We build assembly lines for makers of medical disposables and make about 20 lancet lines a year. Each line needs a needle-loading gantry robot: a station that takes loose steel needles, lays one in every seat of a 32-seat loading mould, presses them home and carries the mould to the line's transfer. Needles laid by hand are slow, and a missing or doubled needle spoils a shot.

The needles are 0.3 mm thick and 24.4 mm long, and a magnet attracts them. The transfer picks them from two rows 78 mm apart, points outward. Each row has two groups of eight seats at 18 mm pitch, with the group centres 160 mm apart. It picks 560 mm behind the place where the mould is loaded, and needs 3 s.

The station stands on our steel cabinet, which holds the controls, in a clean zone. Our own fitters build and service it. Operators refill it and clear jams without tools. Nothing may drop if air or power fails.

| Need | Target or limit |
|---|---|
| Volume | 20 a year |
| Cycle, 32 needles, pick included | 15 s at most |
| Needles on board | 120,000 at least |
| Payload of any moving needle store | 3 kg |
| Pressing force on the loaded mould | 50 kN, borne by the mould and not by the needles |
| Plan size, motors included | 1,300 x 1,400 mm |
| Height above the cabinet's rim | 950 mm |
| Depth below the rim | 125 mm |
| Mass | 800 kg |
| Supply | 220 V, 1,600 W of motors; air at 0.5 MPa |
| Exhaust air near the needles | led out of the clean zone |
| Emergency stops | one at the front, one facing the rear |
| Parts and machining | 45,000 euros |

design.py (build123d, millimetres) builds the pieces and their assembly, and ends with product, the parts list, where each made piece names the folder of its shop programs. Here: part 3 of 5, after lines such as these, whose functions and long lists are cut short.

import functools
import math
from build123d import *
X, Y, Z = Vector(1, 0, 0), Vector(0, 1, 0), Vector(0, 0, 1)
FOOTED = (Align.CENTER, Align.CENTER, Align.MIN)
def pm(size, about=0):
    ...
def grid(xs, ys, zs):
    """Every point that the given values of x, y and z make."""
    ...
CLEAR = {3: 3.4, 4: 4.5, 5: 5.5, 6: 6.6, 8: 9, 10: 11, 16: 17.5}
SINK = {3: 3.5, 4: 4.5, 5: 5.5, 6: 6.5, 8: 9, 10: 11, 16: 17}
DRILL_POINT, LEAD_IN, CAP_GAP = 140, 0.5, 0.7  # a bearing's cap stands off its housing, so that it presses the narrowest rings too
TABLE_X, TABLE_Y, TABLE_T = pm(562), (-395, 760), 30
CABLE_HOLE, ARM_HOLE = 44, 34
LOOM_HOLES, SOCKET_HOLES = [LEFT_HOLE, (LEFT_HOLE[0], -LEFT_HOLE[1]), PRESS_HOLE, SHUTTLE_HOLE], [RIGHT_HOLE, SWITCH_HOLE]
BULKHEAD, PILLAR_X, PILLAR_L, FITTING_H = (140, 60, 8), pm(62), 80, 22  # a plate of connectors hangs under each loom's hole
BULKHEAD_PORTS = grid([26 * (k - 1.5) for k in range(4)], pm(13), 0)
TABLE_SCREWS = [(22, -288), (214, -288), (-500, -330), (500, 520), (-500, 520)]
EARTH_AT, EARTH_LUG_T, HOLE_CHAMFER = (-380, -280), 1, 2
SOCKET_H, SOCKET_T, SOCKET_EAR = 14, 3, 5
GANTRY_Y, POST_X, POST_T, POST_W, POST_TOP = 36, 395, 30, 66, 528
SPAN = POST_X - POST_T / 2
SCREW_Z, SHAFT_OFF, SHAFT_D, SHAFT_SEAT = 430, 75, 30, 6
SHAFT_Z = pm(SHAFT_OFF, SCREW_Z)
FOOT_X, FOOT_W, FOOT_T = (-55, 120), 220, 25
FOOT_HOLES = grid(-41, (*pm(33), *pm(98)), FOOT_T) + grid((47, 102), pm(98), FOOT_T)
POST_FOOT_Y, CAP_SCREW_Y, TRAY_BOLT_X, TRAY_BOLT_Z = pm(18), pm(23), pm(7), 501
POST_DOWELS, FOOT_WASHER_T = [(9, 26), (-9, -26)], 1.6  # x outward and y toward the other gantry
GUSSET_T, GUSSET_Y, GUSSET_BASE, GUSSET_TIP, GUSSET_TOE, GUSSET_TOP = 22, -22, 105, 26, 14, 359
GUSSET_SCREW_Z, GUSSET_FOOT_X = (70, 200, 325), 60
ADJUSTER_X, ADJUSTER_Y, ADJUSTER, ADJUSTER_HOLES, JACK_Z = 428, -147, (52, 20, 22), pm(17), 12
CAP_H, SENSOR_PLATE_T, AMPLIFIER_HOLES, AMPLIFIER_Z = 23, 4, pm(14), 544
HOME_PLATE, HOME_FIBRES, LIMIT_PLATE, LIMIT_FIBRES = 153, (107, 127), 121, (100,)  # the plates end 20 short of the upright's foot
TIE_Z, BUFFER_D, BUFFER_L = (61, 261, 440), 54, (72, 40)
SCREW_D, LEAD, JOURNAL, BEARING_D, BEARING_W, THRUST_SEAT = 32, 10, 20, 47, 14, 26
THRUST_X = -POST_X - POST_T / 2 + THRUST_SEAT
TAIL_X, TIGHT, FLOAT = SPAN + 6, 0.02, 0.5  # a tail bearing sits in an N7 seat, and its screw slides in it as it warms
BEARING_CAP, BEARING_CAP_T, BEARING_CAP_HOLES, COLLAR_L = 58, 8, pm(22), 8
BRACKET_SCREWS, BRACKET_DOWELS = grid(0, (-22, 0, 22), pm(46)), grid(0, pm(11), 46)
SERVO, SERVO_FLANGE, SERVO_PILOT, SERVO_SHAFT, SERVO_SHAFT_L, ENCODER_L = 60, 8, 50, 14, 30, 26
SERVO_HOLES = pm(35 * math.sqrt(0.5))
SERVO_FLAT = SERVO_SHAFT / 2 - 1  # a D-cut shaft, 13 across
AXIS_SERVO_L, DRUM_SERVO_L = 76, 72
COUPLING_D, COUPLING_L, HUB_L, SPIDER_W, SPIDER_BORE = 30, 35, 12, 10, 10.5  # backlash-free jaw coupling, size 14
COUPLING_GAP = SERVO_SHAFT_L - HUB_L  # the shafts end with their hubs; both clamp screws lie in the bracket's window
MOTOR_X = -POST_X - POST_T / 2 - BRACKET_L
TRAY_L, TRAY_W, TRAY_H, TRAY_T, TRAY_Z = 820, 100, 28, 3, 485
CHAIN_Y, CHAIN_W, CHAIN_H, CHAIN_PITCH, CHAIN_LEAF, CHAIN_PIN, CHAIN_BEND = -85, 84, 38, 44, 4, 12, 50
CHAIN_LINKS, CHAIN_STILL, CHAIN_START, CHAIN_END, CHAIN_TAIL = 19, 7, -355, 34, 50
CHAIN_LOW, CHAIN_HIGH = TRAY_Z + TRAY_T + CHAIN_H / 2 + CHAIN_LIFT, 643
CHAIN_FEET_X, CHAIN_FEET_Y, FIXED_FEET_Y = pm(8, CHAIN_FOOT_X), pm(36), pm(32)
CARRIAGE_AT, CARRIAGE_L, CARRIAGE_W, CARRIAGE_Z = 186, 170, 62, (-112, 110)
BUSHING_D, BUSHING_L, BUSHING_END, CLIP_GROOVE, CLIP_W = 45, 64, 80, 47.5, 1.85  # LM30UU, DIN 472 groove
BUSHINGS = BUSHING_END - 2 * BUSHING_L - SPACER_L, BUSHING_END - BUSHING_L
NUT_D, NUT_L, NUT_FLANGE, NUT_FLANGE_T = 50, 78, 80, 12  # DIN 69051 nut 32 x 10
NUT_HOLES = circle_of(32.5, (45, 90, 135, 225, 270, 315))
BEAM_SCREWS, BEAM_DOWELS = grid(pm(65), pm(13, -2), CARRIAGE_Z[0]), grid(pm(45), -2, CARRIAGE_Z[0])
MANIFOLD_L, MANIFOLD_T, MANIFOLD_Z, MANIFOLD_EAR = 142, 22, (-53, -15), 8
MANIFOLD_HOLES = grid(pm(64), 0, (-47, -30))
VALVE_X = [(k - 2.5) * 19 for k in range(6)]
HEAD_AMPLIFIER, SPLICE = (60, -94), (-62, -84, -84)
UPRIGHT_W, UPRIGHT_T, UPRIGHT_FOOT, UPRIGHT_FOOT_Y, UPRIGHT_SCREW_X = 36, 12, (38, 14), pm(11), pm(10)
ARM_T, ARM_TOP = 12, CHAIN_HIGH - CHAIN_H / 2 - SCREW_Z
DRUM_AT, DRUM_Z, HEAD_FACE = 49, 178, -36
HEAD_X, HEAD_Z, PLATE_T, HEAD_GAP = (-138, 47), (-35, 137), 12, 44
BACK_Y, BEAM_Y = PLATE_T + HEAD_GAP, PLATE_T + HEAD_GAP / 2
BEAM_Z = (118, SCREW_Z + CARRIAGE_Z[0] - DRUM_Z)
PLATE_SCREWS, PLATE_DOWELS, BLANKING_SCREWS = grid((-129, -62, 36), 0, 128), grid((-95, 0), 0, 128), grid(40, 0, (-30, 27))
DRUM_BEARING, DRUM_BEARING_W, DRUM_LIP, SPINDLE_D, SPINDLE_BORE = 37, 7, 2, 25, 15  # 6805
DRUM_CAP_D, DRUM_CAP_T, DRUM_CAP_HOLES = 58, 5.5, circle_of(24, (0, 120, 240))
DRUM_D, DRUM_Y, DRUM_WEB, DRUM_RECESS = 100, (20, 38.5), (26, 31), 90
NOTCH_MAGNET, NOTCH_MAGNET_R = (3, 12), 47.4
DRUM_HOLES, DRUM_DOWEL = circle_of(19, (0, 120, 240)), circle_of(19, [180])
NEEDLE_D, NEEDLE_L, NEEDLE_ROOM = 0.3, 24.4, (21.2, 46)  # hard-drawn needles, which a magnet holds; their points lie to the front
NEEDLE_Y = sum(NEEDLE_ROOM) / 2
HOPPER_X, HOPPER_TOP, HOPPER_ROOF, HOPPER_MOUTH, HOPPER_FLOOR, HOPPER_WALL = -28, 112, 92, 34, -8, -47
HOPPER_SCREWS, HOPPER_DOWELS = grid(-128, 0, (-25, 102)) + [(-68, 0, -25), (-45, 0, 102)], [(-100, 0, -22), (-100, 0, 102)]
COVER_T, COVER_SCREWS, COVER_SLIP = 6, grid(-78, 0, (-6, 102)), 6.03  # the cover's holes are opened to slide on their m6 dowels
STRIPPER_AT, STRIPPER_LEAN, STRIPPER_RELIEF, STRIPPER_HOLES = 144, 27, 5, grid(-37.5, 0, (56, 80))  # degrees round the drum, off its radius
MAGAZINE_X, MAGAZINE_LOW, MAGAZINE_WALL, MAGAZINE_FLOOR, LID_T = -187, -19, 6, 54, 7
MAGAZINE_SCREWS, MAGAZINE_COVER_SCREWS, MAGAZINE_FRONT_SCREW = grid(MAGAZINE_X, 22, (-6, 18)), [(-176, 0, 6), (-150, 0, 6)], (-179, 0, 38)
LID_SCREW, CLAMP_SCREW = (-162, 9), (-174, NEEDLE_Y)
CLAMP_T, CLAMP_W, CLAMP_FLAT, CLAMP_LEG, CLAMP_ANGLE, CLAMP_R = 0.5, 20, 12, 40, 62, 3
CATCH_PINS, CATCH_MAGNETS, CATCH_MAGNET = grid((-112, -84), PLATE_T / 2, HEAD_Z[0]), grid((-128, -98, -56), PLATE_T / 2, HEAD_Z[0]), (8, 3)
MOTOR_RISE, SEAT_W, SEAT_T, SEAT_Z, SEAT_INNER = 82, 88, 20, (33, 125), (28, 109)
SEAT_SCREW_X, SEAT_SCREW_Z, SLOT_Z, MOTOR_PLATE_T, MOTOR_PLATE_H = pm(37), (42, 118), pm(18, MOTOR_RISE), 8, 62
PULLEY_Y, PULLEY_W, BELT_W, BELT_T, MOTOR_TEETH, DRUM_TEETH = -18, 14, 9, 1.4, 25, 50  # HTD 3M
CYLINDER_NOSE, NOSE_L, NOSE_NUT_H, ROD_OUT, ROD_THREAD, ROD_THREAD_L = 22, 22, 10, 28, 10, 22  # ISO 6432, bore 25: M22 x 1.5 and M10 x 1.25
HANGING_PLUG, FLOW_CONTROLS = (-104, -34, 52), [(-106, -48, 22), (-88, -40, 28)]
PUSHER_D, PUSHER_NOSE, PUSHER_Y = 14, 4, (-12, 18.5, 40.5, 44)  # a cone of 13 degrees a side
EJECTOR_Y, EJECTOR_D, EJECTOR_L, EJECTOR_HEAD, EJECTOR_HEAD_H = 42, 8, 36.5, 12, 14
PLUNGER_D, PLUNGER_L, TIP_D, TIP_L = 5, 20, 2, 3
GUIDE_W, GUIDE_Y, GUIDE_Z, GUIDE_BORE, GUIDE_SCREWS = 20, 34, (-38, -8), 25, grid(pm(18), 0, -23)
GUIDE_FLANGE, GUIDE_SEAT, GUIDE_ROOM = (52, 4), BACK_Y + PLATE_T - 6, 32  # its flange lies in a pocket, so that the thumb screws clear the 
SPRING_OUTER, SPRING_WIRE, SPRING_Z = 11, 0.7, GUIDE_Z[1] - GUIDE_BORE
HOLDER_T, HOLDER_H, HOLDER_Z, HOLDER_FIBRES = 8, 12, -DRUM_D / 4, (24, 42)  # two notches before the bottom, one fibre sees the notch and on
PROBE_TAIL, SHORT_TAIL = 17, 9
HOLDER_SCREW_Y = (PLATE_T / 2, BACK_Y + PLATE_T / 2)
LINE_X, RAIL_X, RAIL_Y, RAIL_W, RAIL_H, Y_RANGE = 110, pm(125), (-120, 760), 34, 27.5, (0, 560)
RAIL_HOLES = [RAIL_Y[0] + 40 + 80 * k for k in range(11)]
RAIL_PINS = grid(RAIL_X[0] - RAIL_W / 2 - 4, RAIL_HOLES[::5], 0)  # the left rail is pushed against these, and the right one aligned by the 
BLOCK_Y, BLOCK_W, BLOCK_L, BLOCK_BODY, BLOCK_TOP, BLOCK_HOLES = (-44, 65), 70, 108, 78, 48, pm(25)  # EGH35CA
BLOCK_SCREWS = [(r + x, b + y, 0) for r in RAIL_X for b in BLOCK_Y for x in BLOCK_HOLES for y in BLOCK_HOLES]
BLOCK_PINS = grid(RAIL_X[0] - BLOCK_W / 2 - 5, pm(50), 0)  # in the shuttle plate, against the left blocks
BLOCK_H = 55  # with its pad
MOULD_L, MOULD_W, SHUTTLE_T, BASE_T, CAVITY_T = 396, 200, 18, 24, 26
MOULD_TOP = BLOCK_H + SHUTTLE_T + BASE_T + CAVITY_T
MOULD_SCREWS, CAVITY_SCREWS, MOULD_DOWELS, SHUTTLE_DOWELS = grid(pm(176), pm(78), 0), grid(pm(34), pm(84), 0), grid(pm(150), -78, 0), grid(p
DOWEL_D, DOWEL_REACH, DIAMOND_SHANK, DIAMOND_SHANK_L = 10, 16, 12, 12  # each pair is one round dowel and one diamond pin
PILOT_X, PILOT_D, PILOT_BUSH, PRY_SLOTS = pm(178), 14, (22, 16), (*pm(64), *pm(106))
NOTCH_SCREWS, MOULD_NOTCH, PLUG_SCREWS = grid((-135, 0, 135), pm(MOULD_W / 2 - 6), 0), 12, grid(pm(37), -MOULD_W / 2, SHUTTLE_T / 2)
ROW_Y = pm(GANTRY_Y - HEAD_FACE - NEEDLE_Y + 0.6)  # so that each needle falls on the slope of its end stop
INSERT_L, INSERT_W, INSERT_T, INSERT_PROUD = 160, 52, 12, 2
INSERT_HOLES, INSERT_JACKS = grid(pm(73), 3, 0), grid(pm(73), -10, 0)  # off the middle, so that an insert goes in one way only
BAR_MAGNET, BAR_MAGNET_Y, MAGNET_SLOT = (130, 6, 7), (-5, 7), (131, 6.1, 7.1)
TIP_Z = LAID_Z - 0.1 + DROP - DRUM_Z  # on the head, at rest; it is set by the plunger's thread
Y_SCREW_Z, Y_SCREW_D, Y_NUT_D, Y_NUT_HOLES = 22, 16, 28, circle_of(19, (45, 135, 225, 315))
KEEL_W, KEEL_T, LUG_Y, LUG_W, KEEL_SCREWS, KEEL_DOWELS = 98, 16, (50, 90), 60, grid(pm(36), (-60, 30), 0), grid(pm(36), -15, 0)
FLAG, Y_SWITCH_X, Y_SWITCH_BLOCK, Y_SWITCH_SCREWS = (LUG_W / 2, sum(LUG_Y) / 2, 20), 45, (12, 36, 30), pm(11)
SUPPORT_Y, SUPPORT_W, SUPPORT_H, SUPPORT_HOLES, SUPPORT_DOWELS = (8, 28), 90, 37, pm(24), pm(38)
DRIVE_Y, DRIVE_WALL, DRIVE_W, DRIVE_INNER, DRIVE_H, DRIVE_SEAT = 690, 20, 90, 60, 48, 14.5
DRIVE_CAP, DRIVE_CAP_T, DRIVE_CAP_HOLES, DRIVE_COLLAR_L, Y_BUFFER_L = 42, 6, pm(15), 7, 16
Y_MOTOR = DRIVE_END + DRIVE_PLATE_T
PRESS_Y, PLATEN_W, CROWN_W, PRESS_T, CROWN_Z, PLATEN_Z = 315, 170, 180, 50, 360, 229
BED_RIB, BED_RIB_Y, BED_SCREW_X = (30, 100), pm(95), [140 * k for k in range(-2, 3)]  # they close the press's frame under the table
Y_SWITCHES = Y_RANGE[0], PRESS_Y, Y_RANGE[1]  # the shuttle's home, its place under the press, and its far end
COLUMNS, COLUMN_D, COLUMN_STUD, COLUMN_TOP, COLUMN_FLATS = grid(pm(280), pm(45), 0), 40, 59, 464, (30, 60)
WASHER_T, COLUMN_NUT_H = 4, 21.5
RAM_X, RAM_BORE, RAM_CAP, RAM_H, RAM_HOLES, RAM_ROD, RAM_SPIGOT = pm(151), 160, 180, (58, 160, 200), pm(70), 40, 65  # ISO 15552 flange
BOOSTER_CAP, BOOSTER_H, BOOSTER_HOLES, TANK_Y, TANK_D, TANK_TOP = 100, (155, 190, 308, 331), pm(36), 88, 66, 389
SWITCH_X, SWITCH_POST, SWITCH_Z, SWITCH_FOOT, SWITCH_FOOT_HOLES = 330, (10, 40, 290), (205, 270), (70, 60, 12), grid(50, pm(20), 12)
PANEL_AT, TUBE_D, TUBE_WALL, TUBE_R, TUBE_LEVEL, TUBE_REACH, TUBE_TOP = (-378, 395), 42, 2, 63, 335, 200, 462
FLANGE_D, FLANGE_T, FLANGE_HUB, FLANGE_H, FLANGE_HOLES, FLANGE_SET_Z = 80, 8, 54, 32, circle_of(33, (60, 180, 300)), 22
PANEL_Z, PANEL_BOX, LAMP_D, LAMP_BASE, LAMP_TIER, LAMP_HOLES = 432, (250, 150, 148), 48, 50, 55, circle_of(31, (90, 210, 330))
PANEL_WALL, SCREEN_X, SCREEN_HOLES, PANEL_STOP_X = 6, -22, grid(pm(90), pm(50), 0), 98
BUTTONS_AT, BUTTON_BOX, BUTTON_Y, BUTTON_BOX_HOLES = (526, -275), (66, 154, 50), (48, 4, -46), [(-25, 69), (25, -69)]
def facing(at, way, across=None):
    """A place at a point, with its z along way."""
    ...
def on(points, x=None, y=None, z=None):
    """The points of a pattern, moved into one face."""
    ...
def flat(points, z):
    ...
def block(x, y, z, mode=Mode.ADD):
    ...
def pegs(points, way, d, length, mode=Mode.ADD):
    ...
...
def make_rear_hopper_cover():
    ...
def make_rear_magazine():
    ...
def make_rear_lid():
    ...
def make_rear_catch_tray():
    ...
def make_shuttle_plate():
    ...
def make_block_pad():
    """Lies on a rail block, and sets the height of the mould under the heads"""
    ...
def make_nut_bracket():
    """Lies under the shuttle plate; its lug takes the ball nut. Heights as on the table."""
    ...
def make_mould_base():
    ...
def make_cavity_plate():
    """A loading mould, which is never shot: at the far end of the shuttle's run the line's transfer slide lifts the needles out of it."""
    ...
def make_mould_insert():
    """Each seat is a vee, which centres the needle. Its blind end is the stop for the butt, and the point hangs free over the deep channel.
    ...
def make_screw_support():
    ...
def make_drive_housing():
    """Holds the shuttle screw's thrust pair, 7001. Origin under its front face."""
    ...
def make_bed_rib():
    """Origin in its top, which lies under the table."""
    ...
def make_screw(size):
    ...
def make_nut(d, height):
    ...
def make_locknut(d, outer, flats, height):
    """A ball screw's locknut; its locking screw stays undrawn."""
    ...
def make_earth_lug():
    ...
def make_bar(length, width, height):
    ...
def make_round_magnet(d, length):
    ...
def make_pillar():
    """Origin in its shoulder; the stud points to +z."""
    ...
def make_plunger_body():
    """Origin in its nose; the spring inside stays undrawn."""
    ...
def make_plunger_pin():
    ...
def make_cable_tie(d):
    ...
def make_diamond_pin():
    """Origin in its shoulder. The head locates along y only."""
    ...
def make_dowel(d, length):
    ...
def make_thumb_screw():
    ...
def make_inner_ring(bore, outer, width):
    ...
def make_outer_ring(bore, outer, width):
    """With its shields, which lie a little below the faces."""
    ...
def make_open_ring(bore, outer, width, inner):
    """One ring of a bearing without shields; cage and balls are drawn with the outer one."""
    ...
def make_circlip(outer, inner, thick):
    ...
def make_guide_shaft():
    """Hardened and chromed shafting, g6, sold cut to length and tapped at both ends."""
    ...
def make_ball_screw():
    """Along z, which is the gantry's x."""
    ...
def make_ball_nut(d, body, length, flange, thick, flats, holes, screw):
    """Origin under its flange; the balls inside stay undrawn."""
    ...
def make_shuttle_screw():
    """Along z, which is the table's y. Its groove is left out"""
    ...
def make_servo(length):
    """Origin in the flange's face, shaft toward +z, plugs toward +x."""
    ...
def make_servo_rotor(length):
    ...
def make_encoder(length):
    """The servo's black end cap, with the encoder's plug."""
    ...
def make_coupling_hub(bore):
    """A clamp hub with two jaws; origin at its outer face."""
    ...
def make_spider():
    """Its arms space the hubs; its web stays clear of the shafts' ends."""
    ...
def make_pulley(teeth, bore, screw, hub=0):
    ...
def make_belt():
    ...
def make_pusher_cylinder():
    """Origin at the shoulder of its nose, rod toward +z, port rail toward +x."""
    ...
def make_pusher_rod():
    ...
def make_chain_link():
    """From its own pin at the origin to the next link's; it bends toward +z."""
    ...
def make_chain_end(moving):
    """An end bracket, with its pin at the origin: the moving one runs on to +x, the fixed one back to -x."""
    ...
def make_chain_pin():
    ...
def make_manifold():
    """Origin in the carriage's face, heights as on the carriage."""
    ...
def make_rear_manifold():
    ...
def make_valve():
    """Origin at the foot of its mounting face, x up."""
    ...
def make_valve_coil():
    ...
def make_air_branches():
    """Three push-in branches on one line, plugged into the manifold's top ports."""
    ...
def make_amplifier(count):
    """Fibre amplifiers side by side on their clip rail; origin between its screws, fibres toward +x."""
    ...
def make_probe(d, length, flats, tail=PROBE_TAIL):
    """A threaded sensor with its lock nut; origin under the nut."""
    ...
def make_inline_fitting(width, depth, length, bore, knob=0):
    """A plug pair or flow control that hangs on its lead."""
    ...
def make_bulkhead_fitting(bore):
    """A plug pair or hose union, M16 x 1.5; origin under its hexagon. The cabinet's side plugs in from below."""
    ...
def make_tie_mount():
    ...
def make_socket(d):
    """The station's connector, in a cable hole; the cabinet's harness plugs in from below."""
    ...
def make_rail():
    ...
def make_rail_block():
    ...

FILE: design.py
def make_booster_cap():
    with BuildPart() as part:
        extrude(octagon(BOOSTER_CAP, 4, BOOSTER_H[2]), BOOSTER_H[3] - BOOSTER_H[2])
        pegs([(BOOSTER_CAP / 2, 0, BOOSTER_H[2] + 12)], X, 18, 22)
        bores(grid(pm(37), pm(37), BOOSTER_H[3]), -Z, 10, 10)
    return part.part


def make_dome_nut():
    with BuildPart() as part:
        pegs([(0, 0, 0)], -Z, 10, 10)
        extrude(hexagon(17, 0), 10)
        revolve(outline([(0, 0), (8, 0), (8, 21), (0, 21)], Plane.XZ, (2,), 7), Axis.Z)
    return part.part


def make_oil_tank():
    return ring(TANK_D, TANK_D - 6, TANK_TOP - 14 - BOOSTER_H[1])


def make_tank_cap():
    with BuildPart() as part:
        turned([(0, 0), (TANK_D + 2, 0), (TANK_D + 2, 12), (TANK_D - 4, 14), (20, 14), (20, 24), (16, 24), (16, 40), (0, 40)])
    return part.part


def screen_threads():
    return [(SCREEN_X + x, PANEL_BOX[1] / 2, PANEL_BOX[2] / 2 + z) for x, z, _ in SCREEN_HOLES]


def make_panel_box():
    """Origin under its middle; the touch panel and a second stop button look to the back."""
    length, depth, height = PANEL_BOX
    with BuildPart() as part:
        Box(length, depth, height, align=FOOTED)
        fillet(part.edges().filter_by(Axis.Z), 3)
        block(pm(length / 2 - 1.5), (1.5 - depth / 2, depth / 2 - PANEL_WALL), (8, height - 6), Mode.SUBTRACT)
        block(pm(84, SCREEN_X), (0, depth), pm(58, height / 2), Mode.SUBTRACT)
        bores(screen_threads(), -Y, 4, PANEL_WALL)
        bores([(PANEL_STOP_X, depth / 2, height / 2)], -Y, 22, PANEL_WALL)
        bores([(0, 0, 0)], Z, TUBE_D + 2, 8)
        bores(flat(FLANGE_HOLES, 0), Z, 5, 8)
        bores([(0, 0, height)], -Z, 20, 6)
        bores(flat(LAMP_HOLES, height), -Z, 4, 6)
    return part.part


def make_touch_panel():
    with BuildPart() as part:
        extrude(rounded(190, 134, 6, Plane.XY), 6)
        block(pm(77), pm(44), (5.4, 6), Mode.SUBTRACT)
        block(pm(83.8), pm(57.8), (-30, 0))
        bores(SCREEN_HOLES, Z, CLEAR[4], 6)
    return part.part


def make_lamp_base():
    with BuildPart() as part:
        turned([(0, 0), (72, 0), (72, 4), (LAMP_D, 4), (LAMP_D, LAMP_BASE), (0, LAMP_BASE)])
        bores(flat(LAMP_HOLES, 0), Z, CLEAR[4], 4)
    return part.part


def make_lamp_tier():
    with BuildPart() as part:
        turned([(0, 0), (LAMP_D - 2, 0), (LAMP_D - 2, 3), (LAMP_D, 3), (LAMP_D, LAMP_TIER), (0, LAMP_TIER)])
        bores([(0, 0, 2)], Z, LAMP_D - 6, LAMP_TIER - 2)
    return part.part


def make_lamp_top():
    with BuildPart() as part:
        revolve(outline([(0, 0), (LAMP_D / 2, 0), (LAMP_D / 2, 7), (0, 7)], Plane.XZ, (2,), 5), Axis.Z)
    return part.part


def make_button_box():
    width, length, height = BUTTON_BOX
    with BuildPart() as part:
        extrude(rounded(width, length, 5, Plane.XY), height)
        block(pm(width / 2 - 16), pm(length / 2 - 4), (3, height - 4), Mode.SUBTRACT)
        bores(grid(0, BUTTON_Y, height), -Z, 22, 4)
        bores(flat(BUTTON_BOX_HOLES, 0), Z, CLEAR[4], height)
        bores([(s * x, y, height) for x, y in BUTTON_BOX_HOLES for s in pm(1)], -Z, 8, height - 8)
        pegs([(-width / 2, length / 2 - 24, 25)], -X, 14, 8)
    return part.part


def make_button(mushroom=False, wall=4):
    """With its ring nut, behind the wall."""
    with BuildPart() as part:
        head = [(24, 10), (24, 18), (32, 18), (32, 26), (24, 31), (0, 32)] if mushroom else [(23, 10), (23, 13), (0, 14)]
        turned([(0, -34), (20, -34), (20, -wall - 5), (28, -wall - 5), (28, -wall), (22, -wall), (22, 0), (29, 0), (28, 10), *head])
    return part.part


# The chain lies along its tray, turns through a half circle and comes back to the carriage

def solve(miss, low, high):
    for _ in range(36):
        middle = (low + high) / 2
        low, high = (middle, high) if miss(middle) < 0 else (low, middle)
    return low


@functools.cache
def chain_pose(travel):
    """The pins (x, z) and the heading of each link, with the carriage moved by travel."""
    radius = (CHAIN_HIGH - CHAIN_LOW) / 2

    def track(s, straight):
        turn = min(max(s - straight, 0) / radius, math.pi)
        return CHAIN_START + min(s, straight) + radius * math.sin(turn) - max(s - straight - math.pi * radius, 0), CHAIN_LOW + radius * (1 - math.cos(turn))

    def pins(straight):
        s, points = 0, [track(0, straight)]
        for _ in range(CHAIN_LINKS):
            s = solve(lambda t: math.dist(track(t, straight), points[-1]) - CHAIN_PITCH, s, s + 1.2 * CHAIN_PITCH)
            points.append(track(s, straight))
        return points

    points = pins(solve(lambda s: pins(s)[-1][0] - CARRIAGE_AT - CHAIN_END - travel, 0, CHAIN_LINKS * CHAIN_PITCH - 3 * radius))
    return points, [(math.degrees(math.atan2(b[1] - a[1], b[0] - a[0])) + 90) % 360 - 90 for a, b in zip(points, points[1:])]


def chain_bends(travel):
    headings = chain_pose(travel)[1]
    return [b - a for a, b in zip([0, *headings], headings)]


# Places

TABLE = Pos(0, 0, 10 + BED_RIB[1] + TABLE_T)
BULKHEADS = [TABLE * Pos(*hole, -TABLE_T - PILLAR_L) for hole in LOOM_HOLES]
GANTRY = TABLE * Pos(0, -GANTRY_Y, 0)
LEFT, RIGHT = (GANTRY * Pos(x, 0, 0) for x in pm(POST_X))
ENDS = LEFT * Rot(0, 0, 180), RIGHT  # +x outward
FEET = TABLE * Pos(-POST_X, 0, 0) * Rot(0, 0, 180), TABLE * Pos(POST_X, 0, 0)
ADJUSTERS = [TABLE * Pos(x, ADJUSTER_Y, 0) for x in pm(ADJUSTER_X)]
SCREW_LINE = GANTRY * facing((0, 0, SCREW_Z), X, Z)
TRAY = GANTRY * Pos(0, -(POST_W + TRAY_W) / 2, TRAY_Z)
CARRIAGE = GANTRY * Pos(CARRIAGE_AT, 0, SCREW_Z)
FACE = CARRIAGE * Pos(0, -CARRIAGE_W / 2, 0)
UPRIGHT = CARRIAGE * Pos(0, (UPRIGHT_T - CARRIAGE_W) / 2, CARRIAGE_Z[1])
UPRIGHT_SOLE = UPRIGHT * Pos(0, (UPRIGHT_T + UPRIGHT_FOOT[0]) / 2, 0)
ARM = UPRIGHT * Pos(0, 0, ARM_TOP - ARM_T - CARRIAGE_Z[1])
HEAD = GANTRY * Pos(CARRIAGE_AT + DRUM_AT, HEAD_FACE, DRUM_Z)
SPINDLE = HEAD * facing((0, 0, 0), Y, X)
DRUM_SERVO = HEAD * facing((0, -SEAT_T - MOTOR_PLATE_T, MOTOR_RISE), Y, Z)
DRUM_SERVO_PULLEY = DRUM_SERVO * Pos(0, 0, SEAT_T + MOTOR_PLATE_T + PULLEY_Y)
CYLINDER = HEAD * facing((0, -SEAT_T - NOSE_L, 0), Y, Z)
PLUNGER = HEAD * Pos(0, EJECTOR_Y, TIP_Z + TIP_L)
HOLDER = HEAD * facing((HEAD_X[1], 0, HOLDER_Z), X, Y)
SHUTTLE = TABLE * Pos(LINE_X, 0, 0)
Y_LINE = SHUTTLE * facing((0, 0, Y_SCREW_Z), Y, Z)
SHUTTLE_SERVO = Y_LINE * facing((0, 0, Y_MOTOR), -Z, X)
INSERTS = [SHUTTLE * Pos(x, y, MOULD_TOP + INSERT_PROUD - INSERT_T) * Rot(0, 0, 180 * (y > 0)) for x in pm(INSERT_L / 2) for y in ROW_Y]
BLOCKS = [SHUTTLE * Pos(x, y, 0) * Rot(0, 0, 180 * (y > 0)) for x in RAIL_X for y in BLOCK_Y]
DOWELS = [SHUTTLE * Pos(*p) for p in on(SHUTTLE_DOWELS, z=BLOCK_H + SHUTTLE_T) + on(MOULD_DOWELS, z=MOULD_TOP - CAVITY_T)]
SWITCH_BLOCKS = [SHUTTLE * Pos(Y_SWITCH_X, FLAG[1] + y, 0) for y in Y_SWITCHES]
EARTH = TABLE * facing((*EARTH_AT, -TABLE_T), -Z, X)
PRESS = SHUTTLE * Pos(0, PRESS_Y, 0)
RAMS = [PRESS * Pos(x, 0, CROWN_Z + PRESS_T) for x in RAM_X]
BED_RIBS = [PRESS * Pos(0, y, -TABLE_T) for y in BED_RIB_Y]
BUSHES = [PRESS * Pos(x, y, PLATEN_Z + PRESS_T) * Rot(0, 0, 180 * (x < 0)) for x, y, _ in COLUMNS]
BOOSTER = PRESS * Pos(0, 0, CROWN_Z + PRESS_T)
SWITCH = PRESS * Pos(SWITCH_X, 0, 0)
PANEL_FOOT = TABLE * Pos(*PANEL_AT, 0)
PANEL = PANEL_FOOT * Pos(0, TUBE_REACH, PANEL_Z)
FLANGES = PANEL_FOOT, PANEL * facing((0, 0, 0), -Z, X)
SCREEN, PANEL_STOP = (PANEL * facing((x, PANEL_BOX[1] / 2, PANEL_BOX[2] / 2), Y, X) for x in (SCREEN_X, PANEL_STOP_X))
LAMP = PANEL * Pos(0, 0, PANEL_BOX[2])
BUTTONS = TABLE * Pos(*BUTTONS_AT, 0)
PINS, HEADINGS = chain_pose(0)
LINKS = [GANTRY * Pos(x, CHAIN_Y, z) * Rot(0, -h, 0) for (x, z), h in zip(PINS, [*HEADINGS, 180])]
AMPLIFIERS = [end * facing((POST_T / 2, 0, AMPLIFIER_Z), X, Z) for end in ENDS] + [FACE * facing((HEAD_AMPLIFIER[0], 0, HEAD_AMPLIFIER[1]), -Y, X)]
PLATE_FIBRES = [end * Pos(POST_T / 2 - x, 0, POST_TOP + CAP_H + SENSOR_PLATE_T) for end, fibres in zip(ENDS, (HOME_FIBRES, LIMIT_FIBRES)) for x in fibres]
VALVES = [FACE * facing((x, -MANIFOLD_T, MANIFOLD_Z[0]), -Y, Z) for x in VALVE_X]

SIDES = "front", "rear"
COPIES, SCREWS = {}, {}


def along(line, *spots):
    return [line * Pos(0, 0, z) for z in spots]


def spread(frame, points):
    return [frame * Pos(*p) for p in points]


def across_middle(v):
    return Vector(v.X, -v.Y, v.Z)


def behind(place, turn=False):
    """The same place on the rear gantry. turn: for a piece that is symmetric in its x, not its y."""
    plane = Plane(place)
    return facing(across_middle(plane.origin), across_middle(plane.z_dir), across_middle(plane.x_dir) * (-1 if turn else 1))


def fit(name, piece, places, side=None):
    """Copies of a piece, which are remembered by name for the product's lists."""
    known = COPIES.setdefault(name, [])
    known += [(f"{name}-{len(known) + k + 1}", side, place) for k, place in enumerate(places)]
    return [place * piece for place in places]


def twin(name, piece, places, turn=False):
    """Copies on both gantries."""
    return fit(name, piece, places, "front") + fit(name, piece, [behind(p, turn) for p in places], "rear")


def screws(name, size, frames, points, way, sunk=False, put=fit):
    """Screws that go in along way; sunk ones lie in counterbores."""
    SCREWS[name] = {"bought": size, "finish": "zinc steel"}
    depth = SINK[int(size.split("M")[1].split("x")[0])] if sunk else 0
    frames = [frames] if isinstance(frames, Location) else frames
    return put(name, make_screw(size), [f * facing(Vector(p) + way * depth, -way) for f in frames for p in points])


def dowels(name, size, frames, points, way, depth, put=fit):
    """Dowels that are driven along way, until their tips lie so deep past the points."""
    SCREWS[name] = {"bought": "ISO2338 {}x{}".format(*size)}
    frames = [frames] if isinstance(frames, Location) else frames
    return put(name, make_dowel(*size), [f * facing(Vector(p) + way * depth, -way) for f in frames for p in points])


def ports(plate, *numbers):
    return spread(BULKHEADS[plate], [BULKHEAD_PORTS[k] for k in numbers])


twin_screws, twin_dowels = (functools.partial(f, put=twin) for f in (screws, dowels))

if __name__ == "__main__":
    large, thin, small, tiny = (JOURNAL, BEARING_D, BEARING_W), (SPINDLE_D, DRUM_BEARING, DRUM_BEARING_W), (12, 28, 8), (10, 22, 6)
    servo, rotor, encoder = make_servo(AXIS_SERVO_L), make_servo_rotor(AXIS_SERVO_L), make_encoder(AXIS_SERVO_L)
    hub, spider, twin_amplifier, wide_fitting = make_coupling_hub(SERVO_SHAFT), make_spider(), make_amplifier(2), make_bulkhead_fitting(8)
    coupling_x, back, post_top, quarter_turn = MOTOR_X + COUPLING_GAP, BACK_Y + PLATE_T, POST_TOP + CAP_H, Rot(180, 0, 0) * Rot(0, 0, 90)
    column_nuts = spread(BOOSTER, on(COLUMNS, z=WASHER_T) + on(COLUMNS, z=WASHER_T + COLUMN_NUT_H)) + spread(PRESS, on(COLUMNS, z=-TABLE_T - WASHER_T - COLUMN_NUT_H))
    shuttle_switches = [place * facing((Y_SWITCH_BLOCK[0], 0, FLAG[2]), X) for place in SWITCH_BLOCKS]
    assembly = Compound(children=[
        # Table
        *fit("Table", make_table(), [TABLE]),  # Table
        *screws("Table screw", "ISO10642 M10x60", TABLE, flat(TABLE_SCREWS, 0), -Z),  # Table screw
        *fit("Bed rib", make_bed_rib(), BED_RIBS),  # Bed rib
        *screws("Bed rib screw", "ISO4762 M10x120", BED_RIBS, grid(BED_SCREW_X, 0, -BED_RIB[1]), Z),  # Bed rib screw
        *fit("Pillar", make_pillar(), [plate * Pos(x, 0, PILLAR_L) for plate in BULKHEADS for x in PILLAR_X]),  # Pillar
        *fit("Bulkhead plate", make_bulkhead_plate(), BULKHEADS),  # Bulkhead plate
        *screws("Bulkhead screw", "ISO4762 M5x16", BULKHEADS, grid(PILLAR_X, 0, -BULKHEAD[2]), Z),  # Bulkhead screw
        *twin("Bulkhead plug", wide_fitting, ports(0, 0, 1, 2, 4, 6, 7)),  # Bulkhead plug
        *fit("Bulkhead plug", wide_fitting, ports(3, 2, 3, 4, 5, 6)),  # Bulkhead plug
        *twin("Hose union", wide_fitting, ports(0, 5)),  # Hose union
        *fit("Hose union", wide_fitting, ports(2, *range(6))),  # Hose union
        *twin("Exhaust union", make_bulkhead_fitting(4), ports(0, 3)),  # Exhaust union
        *fit("Table socket", make_socket(CABLE_HOLE), spread(TABLE, flat(SOCKET_HOLES, -TABLE_T))),  # Table socket
        *fit("Panel socket", make_socket(ARM_HOLE), along(PANEL_FOOT, -TABLE_T)),  # Panel socket
        *screws("Socket screw", "ISO4762 M4x10", TABLE, socket_screws(SOCKET_HOLES, CABLE_HOLE, SOCKET_T) + socket_screws([PANEL_AT], ARM_HOLE, SOCKET_T), Z),  # Socket screw
        *fit("Earth lug", make_earth_lug(), [EARTH]),  # Earth lug
        *screws("Earth screw with thread lock", "ISO4762 M6x10", EARTH, [(0, 0, EARTH_LUG_T)], -Z),  # Earth screw with thread lock
        *fit("Foot", make_foot(), FEET),  # Foot
        *fit("Foot washer", ring(16, 8.4, FOOT_WASHER_T), [foot * Pos(*p) for foot in FEET for p in FOOT_HOLES]),  # Foot washer
        *screws("Foot screw", "ISO4762 M8x40", FEET, on(FOOT_HOLES, z=FOOT_T + FOOT_WASHER_T), -Z),  # Foot screw
        *dowels("Post dowel", (6, 16), FEET, foot_dowels(), -Z, 8),  # Post dowel

        *screws("Post screw", "ISO4762 M10x30", FEET, [(0, g + y, 0) for g in pm(GANTRY_Y) for y in POST_FOOT_Y], Z, True),  # Post screw
        *screws("Gusset foot screw", "ISO4762 M8x30", FEET, grid(POST_T / 2 + GUSSET_FOOT_X, pm(GANTRY_Y - GUSSET_Y), 0), Z, True),  # Gusset foot screw
        *fit("Adjuster block", make_adjuster_block(), ADJUSTERS),  # Adjuster block
        *screws("Adjuster screw", "ISO4762 M6x25", ADJUSTERS, grid(ADJUSTER_HOLES, 0, ADJUSTER[2]), -Z, True),  # Adjuster screw
        *screws("Jack bolt", "ISO4017 M8x50", ADJUSTERS, [(0, -FOOT_W / 2 - ADJUSTER_Y - 50, JACK_Z)], Y),  # Jack bolt
        # Gantries
        *fit("Motor post", make_motor_post(), [LEFT], "front"),  # Motor post
        *fit("Rear motor post", make_rear_motor_post(), [behind(LEFT)], "rear"),  # Rear motor post
        *fit("Tail post", make_tail_post(), [RIGHT], "front"),  # Tail post
        *fit("Rear tail post", make_rear_tail_post(), [behind(RIGHT)], "rear"),  # Rear tail post
        *twin("Gusset", make_gusset(), [LEFT * Pos(-POST_T / 2, GUSSET_Y, 0) * Rot(0, 0, 180), RIGHT * Pos(POST_T / 2, GUSSET_Y, 0)]),  # Gusset
        *twin_screws("Gusset screw", "ISO4762 M8x35", LEFT, grid(POST_T / 2, GUSSET_Y, GUSSET_SCREW_Z), -X, True),  # Gusset screw
        *twin_screws("Gusset screw", "ISO4762 M8x35", RIGHT, grid(-POST_T / 2, GUSSET_Y, GUSSET_SCREW_Z), X, True),  # Gusset screw
        *twin("Guide shaft", make_guide_shaft(), spread(SCREW_LINE, grid(pm(SHAFT_OFF), 0, 0))),  # Guide shaft
        *twin_screws("Shaft screw", "ISO4762 M8x30", ENDS, grid(POST_T / 2, 0, SHAFT_Z), -X, True),  # Shaft screw
        *twin("Home buffer", ring(BUFFER_D, SHAFT_D - 0.8, BUFFER_L[0], 1), [SCREW_LINE * Pos(SHAFT_OFF, 0, -SPAN)]),  # Home buffer
        *twin("Limit buffer", ring(BUFFER_D, SHAFT_D - 0.8, BUFFER_L[1], 1), [SCREW_LINE * Pos(SHAFT_OFF, 0, SPAN - BUFFER_L[1])]),  # Limit buffer
        *twin("Ball screw", make_ball_screw(), [SCREW_LINE]),  # Ball screw
        *twin("Thrust bearing outer ring", make_outer_ring(*large), along(SCREW_LINE, THRUST_X - BEARING_W, THRUST_X - 2 * BEARING_W)),  # Thrust bearing outer ring
        *twin("Thrust bearing inner ring", make_inner_ring(*large), along(SCREW_LINE, THRUST_X - BEARING_W, THRUST_X - 2 * BEARING_W)),  # Thrust bearing inner ring
        *twin("Bearing cap", make_bearing_cap(), [ENDS[0] * facing((POST_T / 2 + CAP_GAP, 0, SCREW_Z), X, Z)]),  # Bearing cap
        *twin_screws("Bearing cap screw", "ISO4762 M5x16", SCREW_LINE, grid(BEARING_CAP_HOLES, BEARING_CAP_HOLES, -SPAN - POST_T - CAP_GAP - BEARING_CAP_T), Z),  # Bearing cap screw
        *twin("Thrust collar", make_thrust_collar(), along(SCREW_LINE, THRUST_X - 2 * BEARING_W - COLLAR_L)),  # Thrust collar
        *twin("Screw locknut", make_locknut(JOURNAL, 35, 30, 11), along(SCREW_LINE, THRUST_X - 2 * BEARING_W - COLLAR_L - 11)),  # Screw locknut
        *twin("Tail bearing outer ring", make_open_ring(*large, inner=False), along(SCREW_LINE, TAIL_X)),  # Tail bearing outer ring
        *twin("Tail bearing inner ring", make_open_ring(*large, inner=True), along(SCREW_LINE, TAIL_X)),  # Tail bearing inner ring
        *twin("Tail circlip", make_circlip(23.2, 19, 1.2), along(SCREW_LINE, TAIL_X + BEARING_W + FLOAT)),  # Tail circlip
        *twin("Motor bracket", make_motor_bracket(), [LEFT * Pos(-POST_T / 2, 0, SCREW_Z)]),  # Motor bracket
        *twin_dowels("Bracket dowel", (6, 16), LEFT * Pos(-POST_T / 2, 0, SCREW_Z), BRACKET_DOWELS, X, 8),  # Bracket dowel
        *twin_screws("Bracket screw", "ISO4762 M6x35", LEFT * Pos(POST_T / 2, 0, SCREW_Z), BRACKET_SCREWS, -X, True),  # Bracket screw
        *twin("Coupling hub", hub, [*along(SCREW_LINE, coupling_x), SCREW_LINE * Pos(0, 0, coupling_x + COUPLING_L) * quarter_turn]),  # Coupling hub
        *twin("Coupling spider", spider, along(SCREW_LINE, coupling_x + HUB_L)),  # Coupling spider
        *twin("Carriage servo", servo, along(SCREW_LINE, MOTOR_X)),  # Carriage servo
        *twin("Carriage servo rotor", rotor, along(SCREW_LINE, MOTOR_X)),  # Carriage servo rotor
        *twin("Carriage encoder", encoder, along(SCREW_LINE, MOTOR_X)),  # Carriage encoder
        *twin_screws("Carriage servo screw", "ISO4762 M5x16", SCREW_LINE, grid(SERVO_HOLES, SERVO_HOLES, MOTOR_X - SERVO_FLANGE), Z),  # Carriage servo screw
        *twin("Cap block", make_cap_block(), [end * Pos(0, 0, POST_TOP) for end in ENDS]),  # Cap block
        *twin("Home plate", make_home_plate(), along(ENDS[0], post_top)),  # Home plate
        *twin("Limit plate", make_limit_plate(), along(ENDS[1], post_top)),  # Limit plate
        *twin_screws("Cap block screw", "ISO4762 M5x40", ENDS, grid(0, CAP_SCREW_Y, post_top + SENSOR_PLATE_T), -Z),  # Cap block screw
        *twin("Travel fibre head", make_probe(4, HOLDER_T, 7), PLATE_FIBRES),  # Travel fibre head
        *twin("Home amplifier", twin_amplifier, AMPLIFIERS[:1]),  # Home amplifier
        *twin("Limit amplifier", make_amplifier(1), AMPLIFIERS[1:2]),  # Limit amplifier
        *twin_screws("Post amplifier screw", "ISO4762 M3x6", AMPLIFIERS[:2], grid(0, AMPLIFIER_HOLES, 1.5), -Z),  # Post amplifier screw
        *fit("Tie mount", make_tie_mount(), [RIGHT * facing((0, -POST_W / 2, z), -Y, Z) for z in TIE_Z]),  # Tie mount
        # Chains
        *twin("Chain tray", make_chain_tray(), [TRAY], turn=True),  # Chain tray
        *twin_screws("Tray bolt with thread lock", "ISO4017 M5x10", (LEFT, RIGHT), grid(TRAY_BOLT_X, -POST_W / 2 - TRAY_T, TRAY_BOLT_Z), Y),  # Tray bolt with thread lock
        *twin("Chain fixed end", make_chain_end(False), LINKS[:1]),  # Chain fixed end
        *twin("Chain link", make_chain_link(), LINKS[:-1]),  # Chain link
        *twin("Chain moving end", make_chain_end(True), LINKS[-1:]),  # Chain moving end
        *twin("Chain pin", make_chain_pin(), [link * facing((0, s * CHAIN_W / 2, 0), Y * s) for link in LINKS for s in pm(1)]),  # Chain pin
        *twin_screws("Fixed end screw", "ISO4762 M4x12", TRAY, tray_feet(1), Z),  # Fixed end screw
        *twin_screws("Moving end screw", "ISO4762 M4x12", LINKS[-1], grid(CHAIN_FEET_X, CHAIN_FEET_Y, CHAIN_H / 2 - 4), Z),  # Moving end screw
        # Carriages
        *fit("Carriage", make_carriage(), [CARRIAGE], "front"),  # Carriage
        *fit("Rear carriage", make_rear_carriage(), [behind(CARRIAGE)], "rear"),  # Rear carriage
        *twin("Bushing spacer", make_bushing_spacer(), [CARRIAGE * facing((BUSHINGS[0] + BUSHING_L + 0.1, 0, z), X) for z in pm(SHAFT_OFF)]),  # Bushing spacer
        *twin("Ball bushing", ring(BUSHING_D, SHAFT_D + 0.02, BUSHING_L, 0.5), [CARRIAGE * facing(p, X) for p in grid(BUSHINGS, 0, pm(SHAFT_OFF))]),  # Ball bushing
        *twin("Bushing circlip", make_circlip(CLIP_GROOVE, 40, 1.75), [CARRIAGE * facing(p, X, Z) for p in grid(BUSHING_END + 0.05, 0, pm(SHAFT_OFF))]),  # Bushing circlip
        *twin("Ball nut", make_ball_nut(SCREW_D, NUT_D, NUT_L, NUT_FLANGE, NUT_FLANGE_T, CARRIAGE_W, NUT_HOLES, 8), [CARRIAGE * facing((CARRIAGE_L / 2, 0, 0), X, Y)]),  # Ball nut
        *twin_screws("Ball nut screw", "ISO4762 M8x25", CARRIAGE, [(CARRIAGE_L / 2 + NUT_FLANGE_T, y, z) for y, z in NUT_HOLES], -X),  # Ball nut screw
        *twin("Upright foot", make_upright_foot(), [UPRIGHT_SOLE], turn=True),  # Upright foot
        *twin_screws("Upright foot screw", "ISO4762 M5x16", UPRIGHT_SOLE, grid(0, UPRIGHT_FOOT_Y, UPRIGHT_FOOT[1]), -Z, True),  # Upright foot screw
        *twin("Upright", make_upright(), [UPRIGHT], turn=True),  # Upright
        *twin_screws("Upright screw", "ISO4762 M4x16", UPRIGHT, grid(UPRIGHT_SCREW_X, -UPRIGHT_T / 2, UPRIGHT_FOOT[1] / 2), Y, True),  # Upright screw
        *twin("Chain arm", make_chain_arm(), [ARM], turn=True),  # Chain arm
        *twin_screws("Chain arm screw", "ISO4762 M5x16", ARM, grid(UPRIGHT_SCREW_X, 0, ARM_T), -Z, True),  # Chain arm screw
        *fit("Manifold", make_manifold(), [FACE], "front"),  # Manifold
        *fit("Rear manifold", make_rear_manifold(), [behind(FACE)], "rear"),  # Rear manifold
        *twin("Valve", make_valve(), VALVES),  # Valve
        *twin("Valve coil", make_valve_coil(), VALVES),  # Valve coil
        *twin_screws("Manifold screw", "ISO4762 M4x16", FACE, on(MANIFOLD_HOLES, y=-MANIFOLD_EAR), Y),  # Manifold screw
        *twin("Air branches", make_air_branches(), [FACE * Pos(0, -12, 0)]),  # Air branches
        *twin("Needle amplifier", twin_amplifier, AMPLIFIERS[2:]),  # Needle amplifier
        *twin_screws("Needle amplifier screw", "ISO4762 M3x6", AMPLIFIERS[2], grid(0, AMPLIFIER_HOLES, 1.5), -Z),  # Needle amplifier screw
        # Heads
        *twin("Head beam", make_head_beam(), [HEAD * Pos(0, BEAM_Y, 0)]),  # Head beam
        *twin_screws("Beam screw", "ISO4762 M6x25", CARRIAGE * Pos(0, 0, BEAM_Z[0] - BEAM_Z[1]), BEAM_SCREWS, Z, True),  # Beam screw
        *twin_dowels("Beam dowel", (6, 16), CARRIAGE, BEAM_DOWELS, Z, 8),  # Beam dowel
        *fit("Face plate", make_face_plate(), [HEAD], "front"),  # Face plate
        *fit("Rear face plate", make_rear_face_plate(), [behind(HEAD)], "rear"),  # Rear face plate
        *twin_screws("Face plate screw", "ISO4762 M5x16", HEAD, PLATE_SCREWS, Y, True),  # Face plate screw
        *twin_dowels("Face plate dowel", (6, 16), HEAD, on(PLATE_DOWELS, y=PLATE_T), Y, 7),  # Face plate dowel
        *twin_screws("Blanking screw", "ISO7380 M3x10", HEAD, BLANKING_SCREWS, Y),  # Blanking screw
        *fit("Back plate", make_back_plate(), [HEAD], "front"),  # Back plate
        *fit("Rear back plate", make_rear_back_plate(), [behind(HEAD)], "rear"),  # Rear back plate
        *twin_screws("Back plate screw", "ISO4762 M5x16", HEAD, on(PLATE_SCREWS, y=back), -Y, True),  # Back plate screw
        *twin_dowels("Back plate dowel", (6, 16), HEAD, on(PLATE_DOWELS, y=BACK_Y), -Y, 7),  # Back plate dowel
        *twin("Drum bearing outer ring", make_outer_ring(*thin), along(SPINDLE, DRUM_LIP, DRUM_LIP + DRUM_BEARING_W)),  # Drum bearing outer ring
        *twin("Drum bearing inner ring", make_inner_ring(*thin), along(SPINDLE, DRUM_LIP, DRUM_LIP + DRUM_BEARING_W)),  # Drum bearing inner ring
        *twin("Drum cap", make_drum_cap(), along(SPINDLE, PLATE_T + CAP_GAP)),  # Drum cap
        *twin_screws("Drum cap screw", "ISO7380 M3x12", SPINDLE, flat(DRUM_CAP_HOLES, PLATE_T + CAP_GAP + DRUM_CAP_T), -Z),  # Drum cap screw
        *twin("Spindle", make_spindle(), [SPINDLE]),  # Spindle
        *twin("Notched drum", make_notched_drum(), [SPINDLE]),  # Notched drum
        *twin_dowels("Drum dowel", (3, 10), SPINDLE, flat(DRUM_DOWEL, DRUM_WEB[0]), -Z, 5),  # Drum dowel
        *twin("Notch magnet", make_round_magnet(*NOTCH_MAGNET), spread(SPINDLE, notch_magnets(DRUM_Y[1] - LEAD_IN - NOTCH_MAGNET[1]))),  # Notch magnet
        *twin_screws("Drum screw with thread lock", "ISO7380 M3x10", SPINDLE, flat(DRUM_HOLES, DRUM_WEB[1]), -Z),  # Drum screw with thread lock
        *twin("Drum pulley", make_pulley(DRUM_TEETH, SPINDLE_D, 4, DRUM_LIP - PULLEY_Y - PULLEY_W), along(SPINDLE, PULLEY_Y)),  # Drum pulley
        *twin_screws("Drum pulley set screw with thread lock", "ISO4026 M4x10", SPINDLE, [(SPINDLE_D / 2 - 1 + 10, 0, PULLEY_Y + PULLEY_W / 2)], -X),  # Drum pulley set screw with thread lock
        *twin("Motor seat", make_motor_seat(), [HEAD], turn=True),  # Motor seat
        *twin_screws("Motor seat screw", "ISO4762 M4x25", HEAD, grid(SEAT_SCREW_X, -SEAT_T, SEAT_SCREW_Z[1]), Y, True),  # Motor seat screw
        *twin("Motor plate", make_motor_plate(), [HEAD * facing((0, -SEAT_T, MOTOR_RISE), -Y, Z)]),  # Motor plate
        *twin_screws("Motor plate screw", "ISO4762 M5x16", HEAD, grid(SEAT_SCREW_X, -SEAT_T - MOTOR_PLATE_T, SLOT_Z), Y),  # Motor plate screw
        *twin("Drum servo", make_servo(DRUM_SERVO_L), [DRUM_SERVO]),  # Drum servo
        *twin("Drum servo rotor", make_servo_rotor(DRUM_SERVO_L), [DRUM_SERVO]),  # Drum servo rotor
        *twin("Drum encoder", make_encoder(DRUM_SERVO_L), [DRUM_SERVO]),  # Drum encoder
        *twin_screws("Drum servo screw", "ISO4762 M5x14", DRUM_SERVO, grid(SERVO_HOLES, SERVO_HOLES, -SERVO_FLANGE), Z),  # Drum servo screw
        *twin("Motor pulley", make_pulley(MOTOR_TEETH, SERVO_SHAFT, 3), [DRUM_SERVO_PULLEY]),  # Motor pulley
        *twin_screws("Motor pulley set screw with thread lock", "ISO4026 M3x4", DRUM_SERVO_PULLEY, [(SERVO_FLAT + 4, 0, PULLEY_W / 2)], -X),  # Motor pulley set screw with thread lock
        *twin("Drum belt", make_belt(), [HEAD * facing((0, PULLEY_Y + PULLEY_W / 2, 0), Y, Z)]),  # Drum belt
        *twin("Cylinder bracket", make_cylinder_bracket(), [HEAD * facing((0, -SEAT_T, 0), -Y, X)], turn=True),  # Cylinder bracket
        *twin_screws("Cylinder bracket screw", "ISO4762 M4x35", HEAD, grid(SEAT_SCREW_X, -SEAT_T - MOTOR_PLATE_T, SEAT_SCREW_Z[0]), Y),  # Cylinder bracket screw
        *twin("Pusher cylinder", make_pusher_cylinder(), [CYLINDER]),  # Pusher cylinder
        *twin("Cylinder nut", make_nut(CYLINDER_NOSE, NOSE_NUT_H), along(CYLINDER, NOSE_L - MOTOR_PLATE_T - NOSE_NUT_H)),  # Cylinder nut
        *twin("Pusher rod", make_pusher_rod(), [CYLINDER]),  # Pusher rod
        *twin("Pusher", make_pusher(), [SPINDLE]),  # Pusher
        *twin("Ejector guide", make_ejector_guide(), [HEAD * facing((0, EJECTOR_Y, GUIDE_Z[1]), Z, Y)]),  # Ejector guide
        *twin("Guide screw", make_thumb_screw(), [HEAD * facing(p, Y) for p in on(GUIDE_SCREWS, y=GUIDE_SEAT + GUIDE_FLANGE[1])]),  # Guide screw
        *twin("Ejector spring", make_ejector_spring(), [HEAD * Pos(0, EJECTOR_Y, SPRING_Z)]),  # Ejector spring
        *twin("Ejector", make_ejector(), [HEAD * Pos(0, EJECTOR_Y, -PUSHER_NOSE / 2)]),  # Ejector
        *twin("Plunger body", make_plunger_body(), [PLUNGER]),  # Plunger body
        *twin("Plunger pin", make_plunger_pin(), [PLUNGER]),  # Plunger pin
        *fit("Hopper", make_hopper(), [HEAD], "front"),  # Hopper
        *fit("Rear hopper", make_rear_hopper(), [behind(HEAD)], "rear"),  # Rear hopper
        *twin_screws("Hopper screw", "ISO4762 M5x40", HEAD, on(HOPPER_SCREWS, y=NEEDLE_ROOM[1]), -Y, True),  # Hopper screw
        *twin_dowels("Hopper dowel", (6, 16), HEAD, on(HOPPER_DOWELS, y=PLATE_T), Y, 7),  # Hopper dowel
        *twin("Stripper", make_stripper(), [HEAD * Pos(0, NEEDLE_Y - 0.05, 0)]),  # Stripper
        *twin_screws("Stripper screw", "ISO4762 M4x25", HEAD, on(STRIPPER_HOLES, y=NEEDLE_ROOM[1] - 0.1), -Y, True),  # Stripper screw
        *twin_dowels("Cover dowel", (6, 16), HEAD, on(HOPPER_DOWELS, y=NEEDLE_ROOM[1]), -Y, 10),  # Cover dowel
        *fit("Hopper cover", make_hopper_cover(), [HEAD], "front"),  # Hopper cover
        *fit("Rear hopper cover", make_rear_hopper_cover(), [behind(HEAD)], "rear"),  # Rear hopper cover
        *twin("Cover screw", make_thumb_screw(), [HEAD * facing(p, Y) for p in on(COVER_SCREWS, y=NEEDLE_ROOM[1] + COVER_T)]),  # Cover screw
        *fit("Magazine", make_magazine(), [HEAD], "front"),  # Magazine
        *fit("Rear magazine", make_rear_magazine(), [behind(HEAD)], "rear"),  # Rear magazine
        *twin_screws("Magazine screw", "ISO4762 M5x55", HEAD, MAGAZINE_SCREWS, X, True),  # Magazine screw
        *fit("Magazine cover", make_magazine_cover(), [HEAD], "front"),  # Magazine cover
        *fit("Magazine cover", make_magazine_cover(), [behind(HEAD) * Pos(0, -NEEDLE_ROOM[1] - BACK_Y, 0)], "rear"),  # Magazine cover
        *twin_screws("Magazine cover screw", "ISO4762 M5x20", HEAD, on(MAGAZINE_COVER_SCREWS, y=BACK_Y), -Y),  # Magazine cover screw
        *twin_screws("Magazine front screw", "ISO4762 M4x50", HEAD, [MAGAZINE_FRONT_SCREW], Y, True),  # Magazine front screw
        *fit("Lid", make_lid(), [HEAD], "front"),  # Lid
        *fit("Rear lid", make_rear_lid(), [behind(HEAD)], "rear"),  # Rear lid
        *twin("Thumb screw", make_thumb_screw(), [HEAD * Pos(*LID_SCREW, HOPPER_TOP + LID_T / 2)]),  # Thumb screw
        *twin("Needle clamp", make_needle_clamp(), [HEAD * Pos(*CLAMP_SCREW, HOPPER_TOP - CLAMP_T)]),  # Needle clamp
        *twin_screws("Needle clamp screw with thread lock", "ISO4762 M3x6", HEAD, [(*CLAMP_SCREW, HOPPER_TOP - CLAMP_T)], Z),  # Needle clamp screw with thread lock
        *fit("Catch tray", make_catch_tray(), [HEAD], "front"),  # Catch tray
        *fit("Rear catch tray", make_rear_catch_tray(), [behind(HEAD)], "rear"),  # Rear catch tray
        *twin_dowels("Catch tray pin", (4, 12), HEAD, CATCH_PINS, -Z, 7.5),  # Catch tray pin
        *twin("Catch tray magnet", make_round_magnet(*CATCH_MAGNET), spread(HEAD, on(CATCH_MAGNETS, z=HEAD_Z[0] - CATCH_MAGNET[1]))),  # Catch tray magnet
        *twin("Fibre holder", make_fibre_holder(), [HOLDER]),  # Fibre holder
        *twin_screws("Fibre holder screw", "ISO4762 M4x16", HOLDER, grid(HOLDER_SCREW_Y, 0, HOLDER_T), -Z),  # Fibre holder screw
        *twin("Reed switch plug", make_inline_fitting(18, 14, 34, 4), [HEAD * Pos(*HANGING_PLUG)]),  # Reed switch plug
        *twin("Flow control", make_inline_fitting(13, 10, 24, 4, 9), [HEAD * Pos(*p) * Rot(0, 0, 180 * k) for k, p in enumerate(FLOW_CONTROLS)]),  # Flow control
        *twin("Lead tie", make_cable_tie(4), along(HEAD * Pos(*HANGING_PLUG), 36)),  # Lead tie
        *twin("Loom tie", make_cable_tie(8), [CARRIAGE * facing(SPLICE, -X, -Z) * Pos(0, 0, 1)]),  # Loom tie
        *twin("Needle fibre head", make_probe(4, HOLDER_T, 7, SHORT_TAIL), spread(HOLDER, grid(HOLDER_FIBRES, 0, HOLDER_T))),  # Needle fibre head
        # Mould shuttle
        *dowels("Rail pin", (8, 20), SHUTTLE, RAIL_PINS, -Z, 12),  # Rail pin
        *fit("Rail", make_rail(), spread(SHUTTLE, grid(RAIL_X, 0, 0))),  # Rail
        *screws("Rail screw", "ISO4762 M8x30", SHUTTLE, grid(RAIL_X, RAIL_HOLES, RAIL_H - 12), -Z),  # Rail screw
        *fit("Rail block", make_rail_block(), BLOCKS),  # Rail block
        *fit("Block pad", make_block_pad(), [place * Pos(0, 0, BLOCK_TOP) for place in BLOCKS]),  # Block pad
        *fit("Shuttle plate", make_shuttle_plate(), along(SHUTTLE, BLOCK_H)),  # Shuttle plate
        *screws("Block screw", "ISO4762 M8x25", SHUTTLE, on(BLOCK_SCREWS, z=BLOCK_H + SHUTTLE_T), -Z, True),  # Block screw
        *dowels("Block pin", (DOWEL_D, 32), SHUTTLE, on(BLOCK_PINS, z=BLOCK_H + SHUTTLE_T), -Z, 32.5),  # Block pin
        *screws("Plug screw with thread lock", "ISO4026 M8x10", SHUTTLE * Pos(0, 0, BLOCK_H), PLUG_SCREWS, Y),  # Plug screw with thread lock
        *fit("Nut bracket", make_nut_bracket(), [SHUTTLE]),  # Nut bracket
        *screws("Nut bracket screw", "ISO4762 M6x25", SHUTTLE, on(KEEL_SCREWS, z=BLOCK_H + SHUTTLE_T), -Z, True),  # Nut bracket screw
        *dowels("Nut bracket dowel", (6, 30), SHUTTLE, on(KEEL_DOWELS, z=BLOCK_H), -Z, 13),  # Nut bracket dowel
        *screws("Flag screw with thread lock", "ISO4762 M6x8", SHUTTLE, [FLAG], -X),  # Flag screw with thread lock
        *fit("Mould base", make_mould_base(), along(SHUTTLE, BLOCK_H + SHUTTLE_T)),  # Mould base
        *fit("Cavity plate", make_cavity_plate(), along(SHUTTLE, MOULD_TOP - CAVITY_T)),  # Cavity plate
        *dowels("Mould dowel", (DOWEL_D, 2 * DOWEL_REACH), DOWELS[::2], [(0, 0, 0)], -Z, DOWEL_REACH),  # Mould dowel
        *fit("Mould diamond pin", make_diamond_pin(), DOWELS[1::2]),  # Mould diamond pin
        *screws("Cavity plate screw", "ISO4762 M8x30", SHUTTLE, on(CAVITY_SCREWS, z=MOULD_TOP), -Z, True),  # Cavity plate screw
        *screws("Notch screw", "ISO4762 M6x25", SHUTTLE, on(NOTCH_SCREWS, z=MOULD_TOP - MOULD_NOTCH), -Z),  # Notch screw
        *fit("Pilot bush", ring(PILOT_BUSH[0] + 0.02, PILOT_D + 0.02, PILOT_BUSH[1], LEAD_IN), spread(SHUTTLE, grid(PILOT_X, 0, MOULD_TOP - PILOT_BUSH[1]))),  # Pilot bush
        *screws("Mould screw", "ISO4762 M10x55", SHUTTLE, on(MOULD_SCREWS, z=MOULD_TOP), -Z, True),  # Mould screw
        *fit("Mould insert", make_mould_insert(), INSERTS),  # Mould insert
        *fit("Seat magnet", make_bar(*BAR_MAGNET), [insert * Pos(0, y, MAGNET_SLOT[2] - BAR_MAGNET[2]) for insert in INSERTS for y in BAR_MAGNET_Y]),  # Seat magnet
        *screws("Insert screw", "ISO4762 M4x14", INSERTS, on(INSERT_HOLES, z=INSERT_T), -Z, True),  # Insert screw
        *fit("Shuttle ball screw", make_shuttle_screw(), [Y_LINE]),  # Shuttle ball screw
        *fit("Shuttle ball nut", make_ball_nut(Y_SCREW_D, Y_NUT_D, 38, 48, 10, 40, Y_NUT_HOLES, 5), along(Y_LINE, LUG_Y[1])),  # Shuttle ball nut
        *screws("Shuttle nut screw", "ISO4762 M5x20", Y_LINE, flat(Y_NUT_HOLES, LUG_Y[1] + 10), -Z),  # Shuttle nut screw
        *fit("Screw support", make_screw_support(), [SHUTTLE * Pos(0, sum(SUPPORT_Y) / 2, 0)]),  # Screw support
        *screws("Support screw", "ISO4762 M6x40", SHUTTLE, grid(SUPPORT_HOLES, sum(SUPPORT_Y) / 2, SUPPORT_H), -Z, True),  # Support screw
        *dowels("Support dowel", (6, 50), SHUTTLE, grid(SUPPORT_DOWELS, sum(SUPPORT_Y) / 2, 0), -Z, 13),  # Support dowel
        *fit("Support bearing outer ring", make_outer_ring(*tiny), along(Y_LINE, SUPPORT_Y[1] - 12)),  # Support bearing outer ring
        *fit("Support bearing inner ring", make_inner_ring(*tiny), along(Y_LINE, SUPPORT_Y[1] - 12)),  # Support bearing inner ring
        *fit("Support circlip", make_circlip(12.6, 9.6, 1), along(Y_LINE, SUPPORT_Y[1] - 13 - FLOAT)),  # Support circlip

        *fit("Shuttle buffer", ring(30, 18, Y_BUFFER_L), along(Y_LINE, SUPPORT_Y[1], DRIVE_Y - CAP_GAP - DRIVE_CAP_T - Y_BUFFER_L)),  # Shuttle buffer
        *fit("Drive housing", make_drive_housing(), [SHUTTLE * Pos(0, DRIVE_Y, 0)]),  # Drive housing
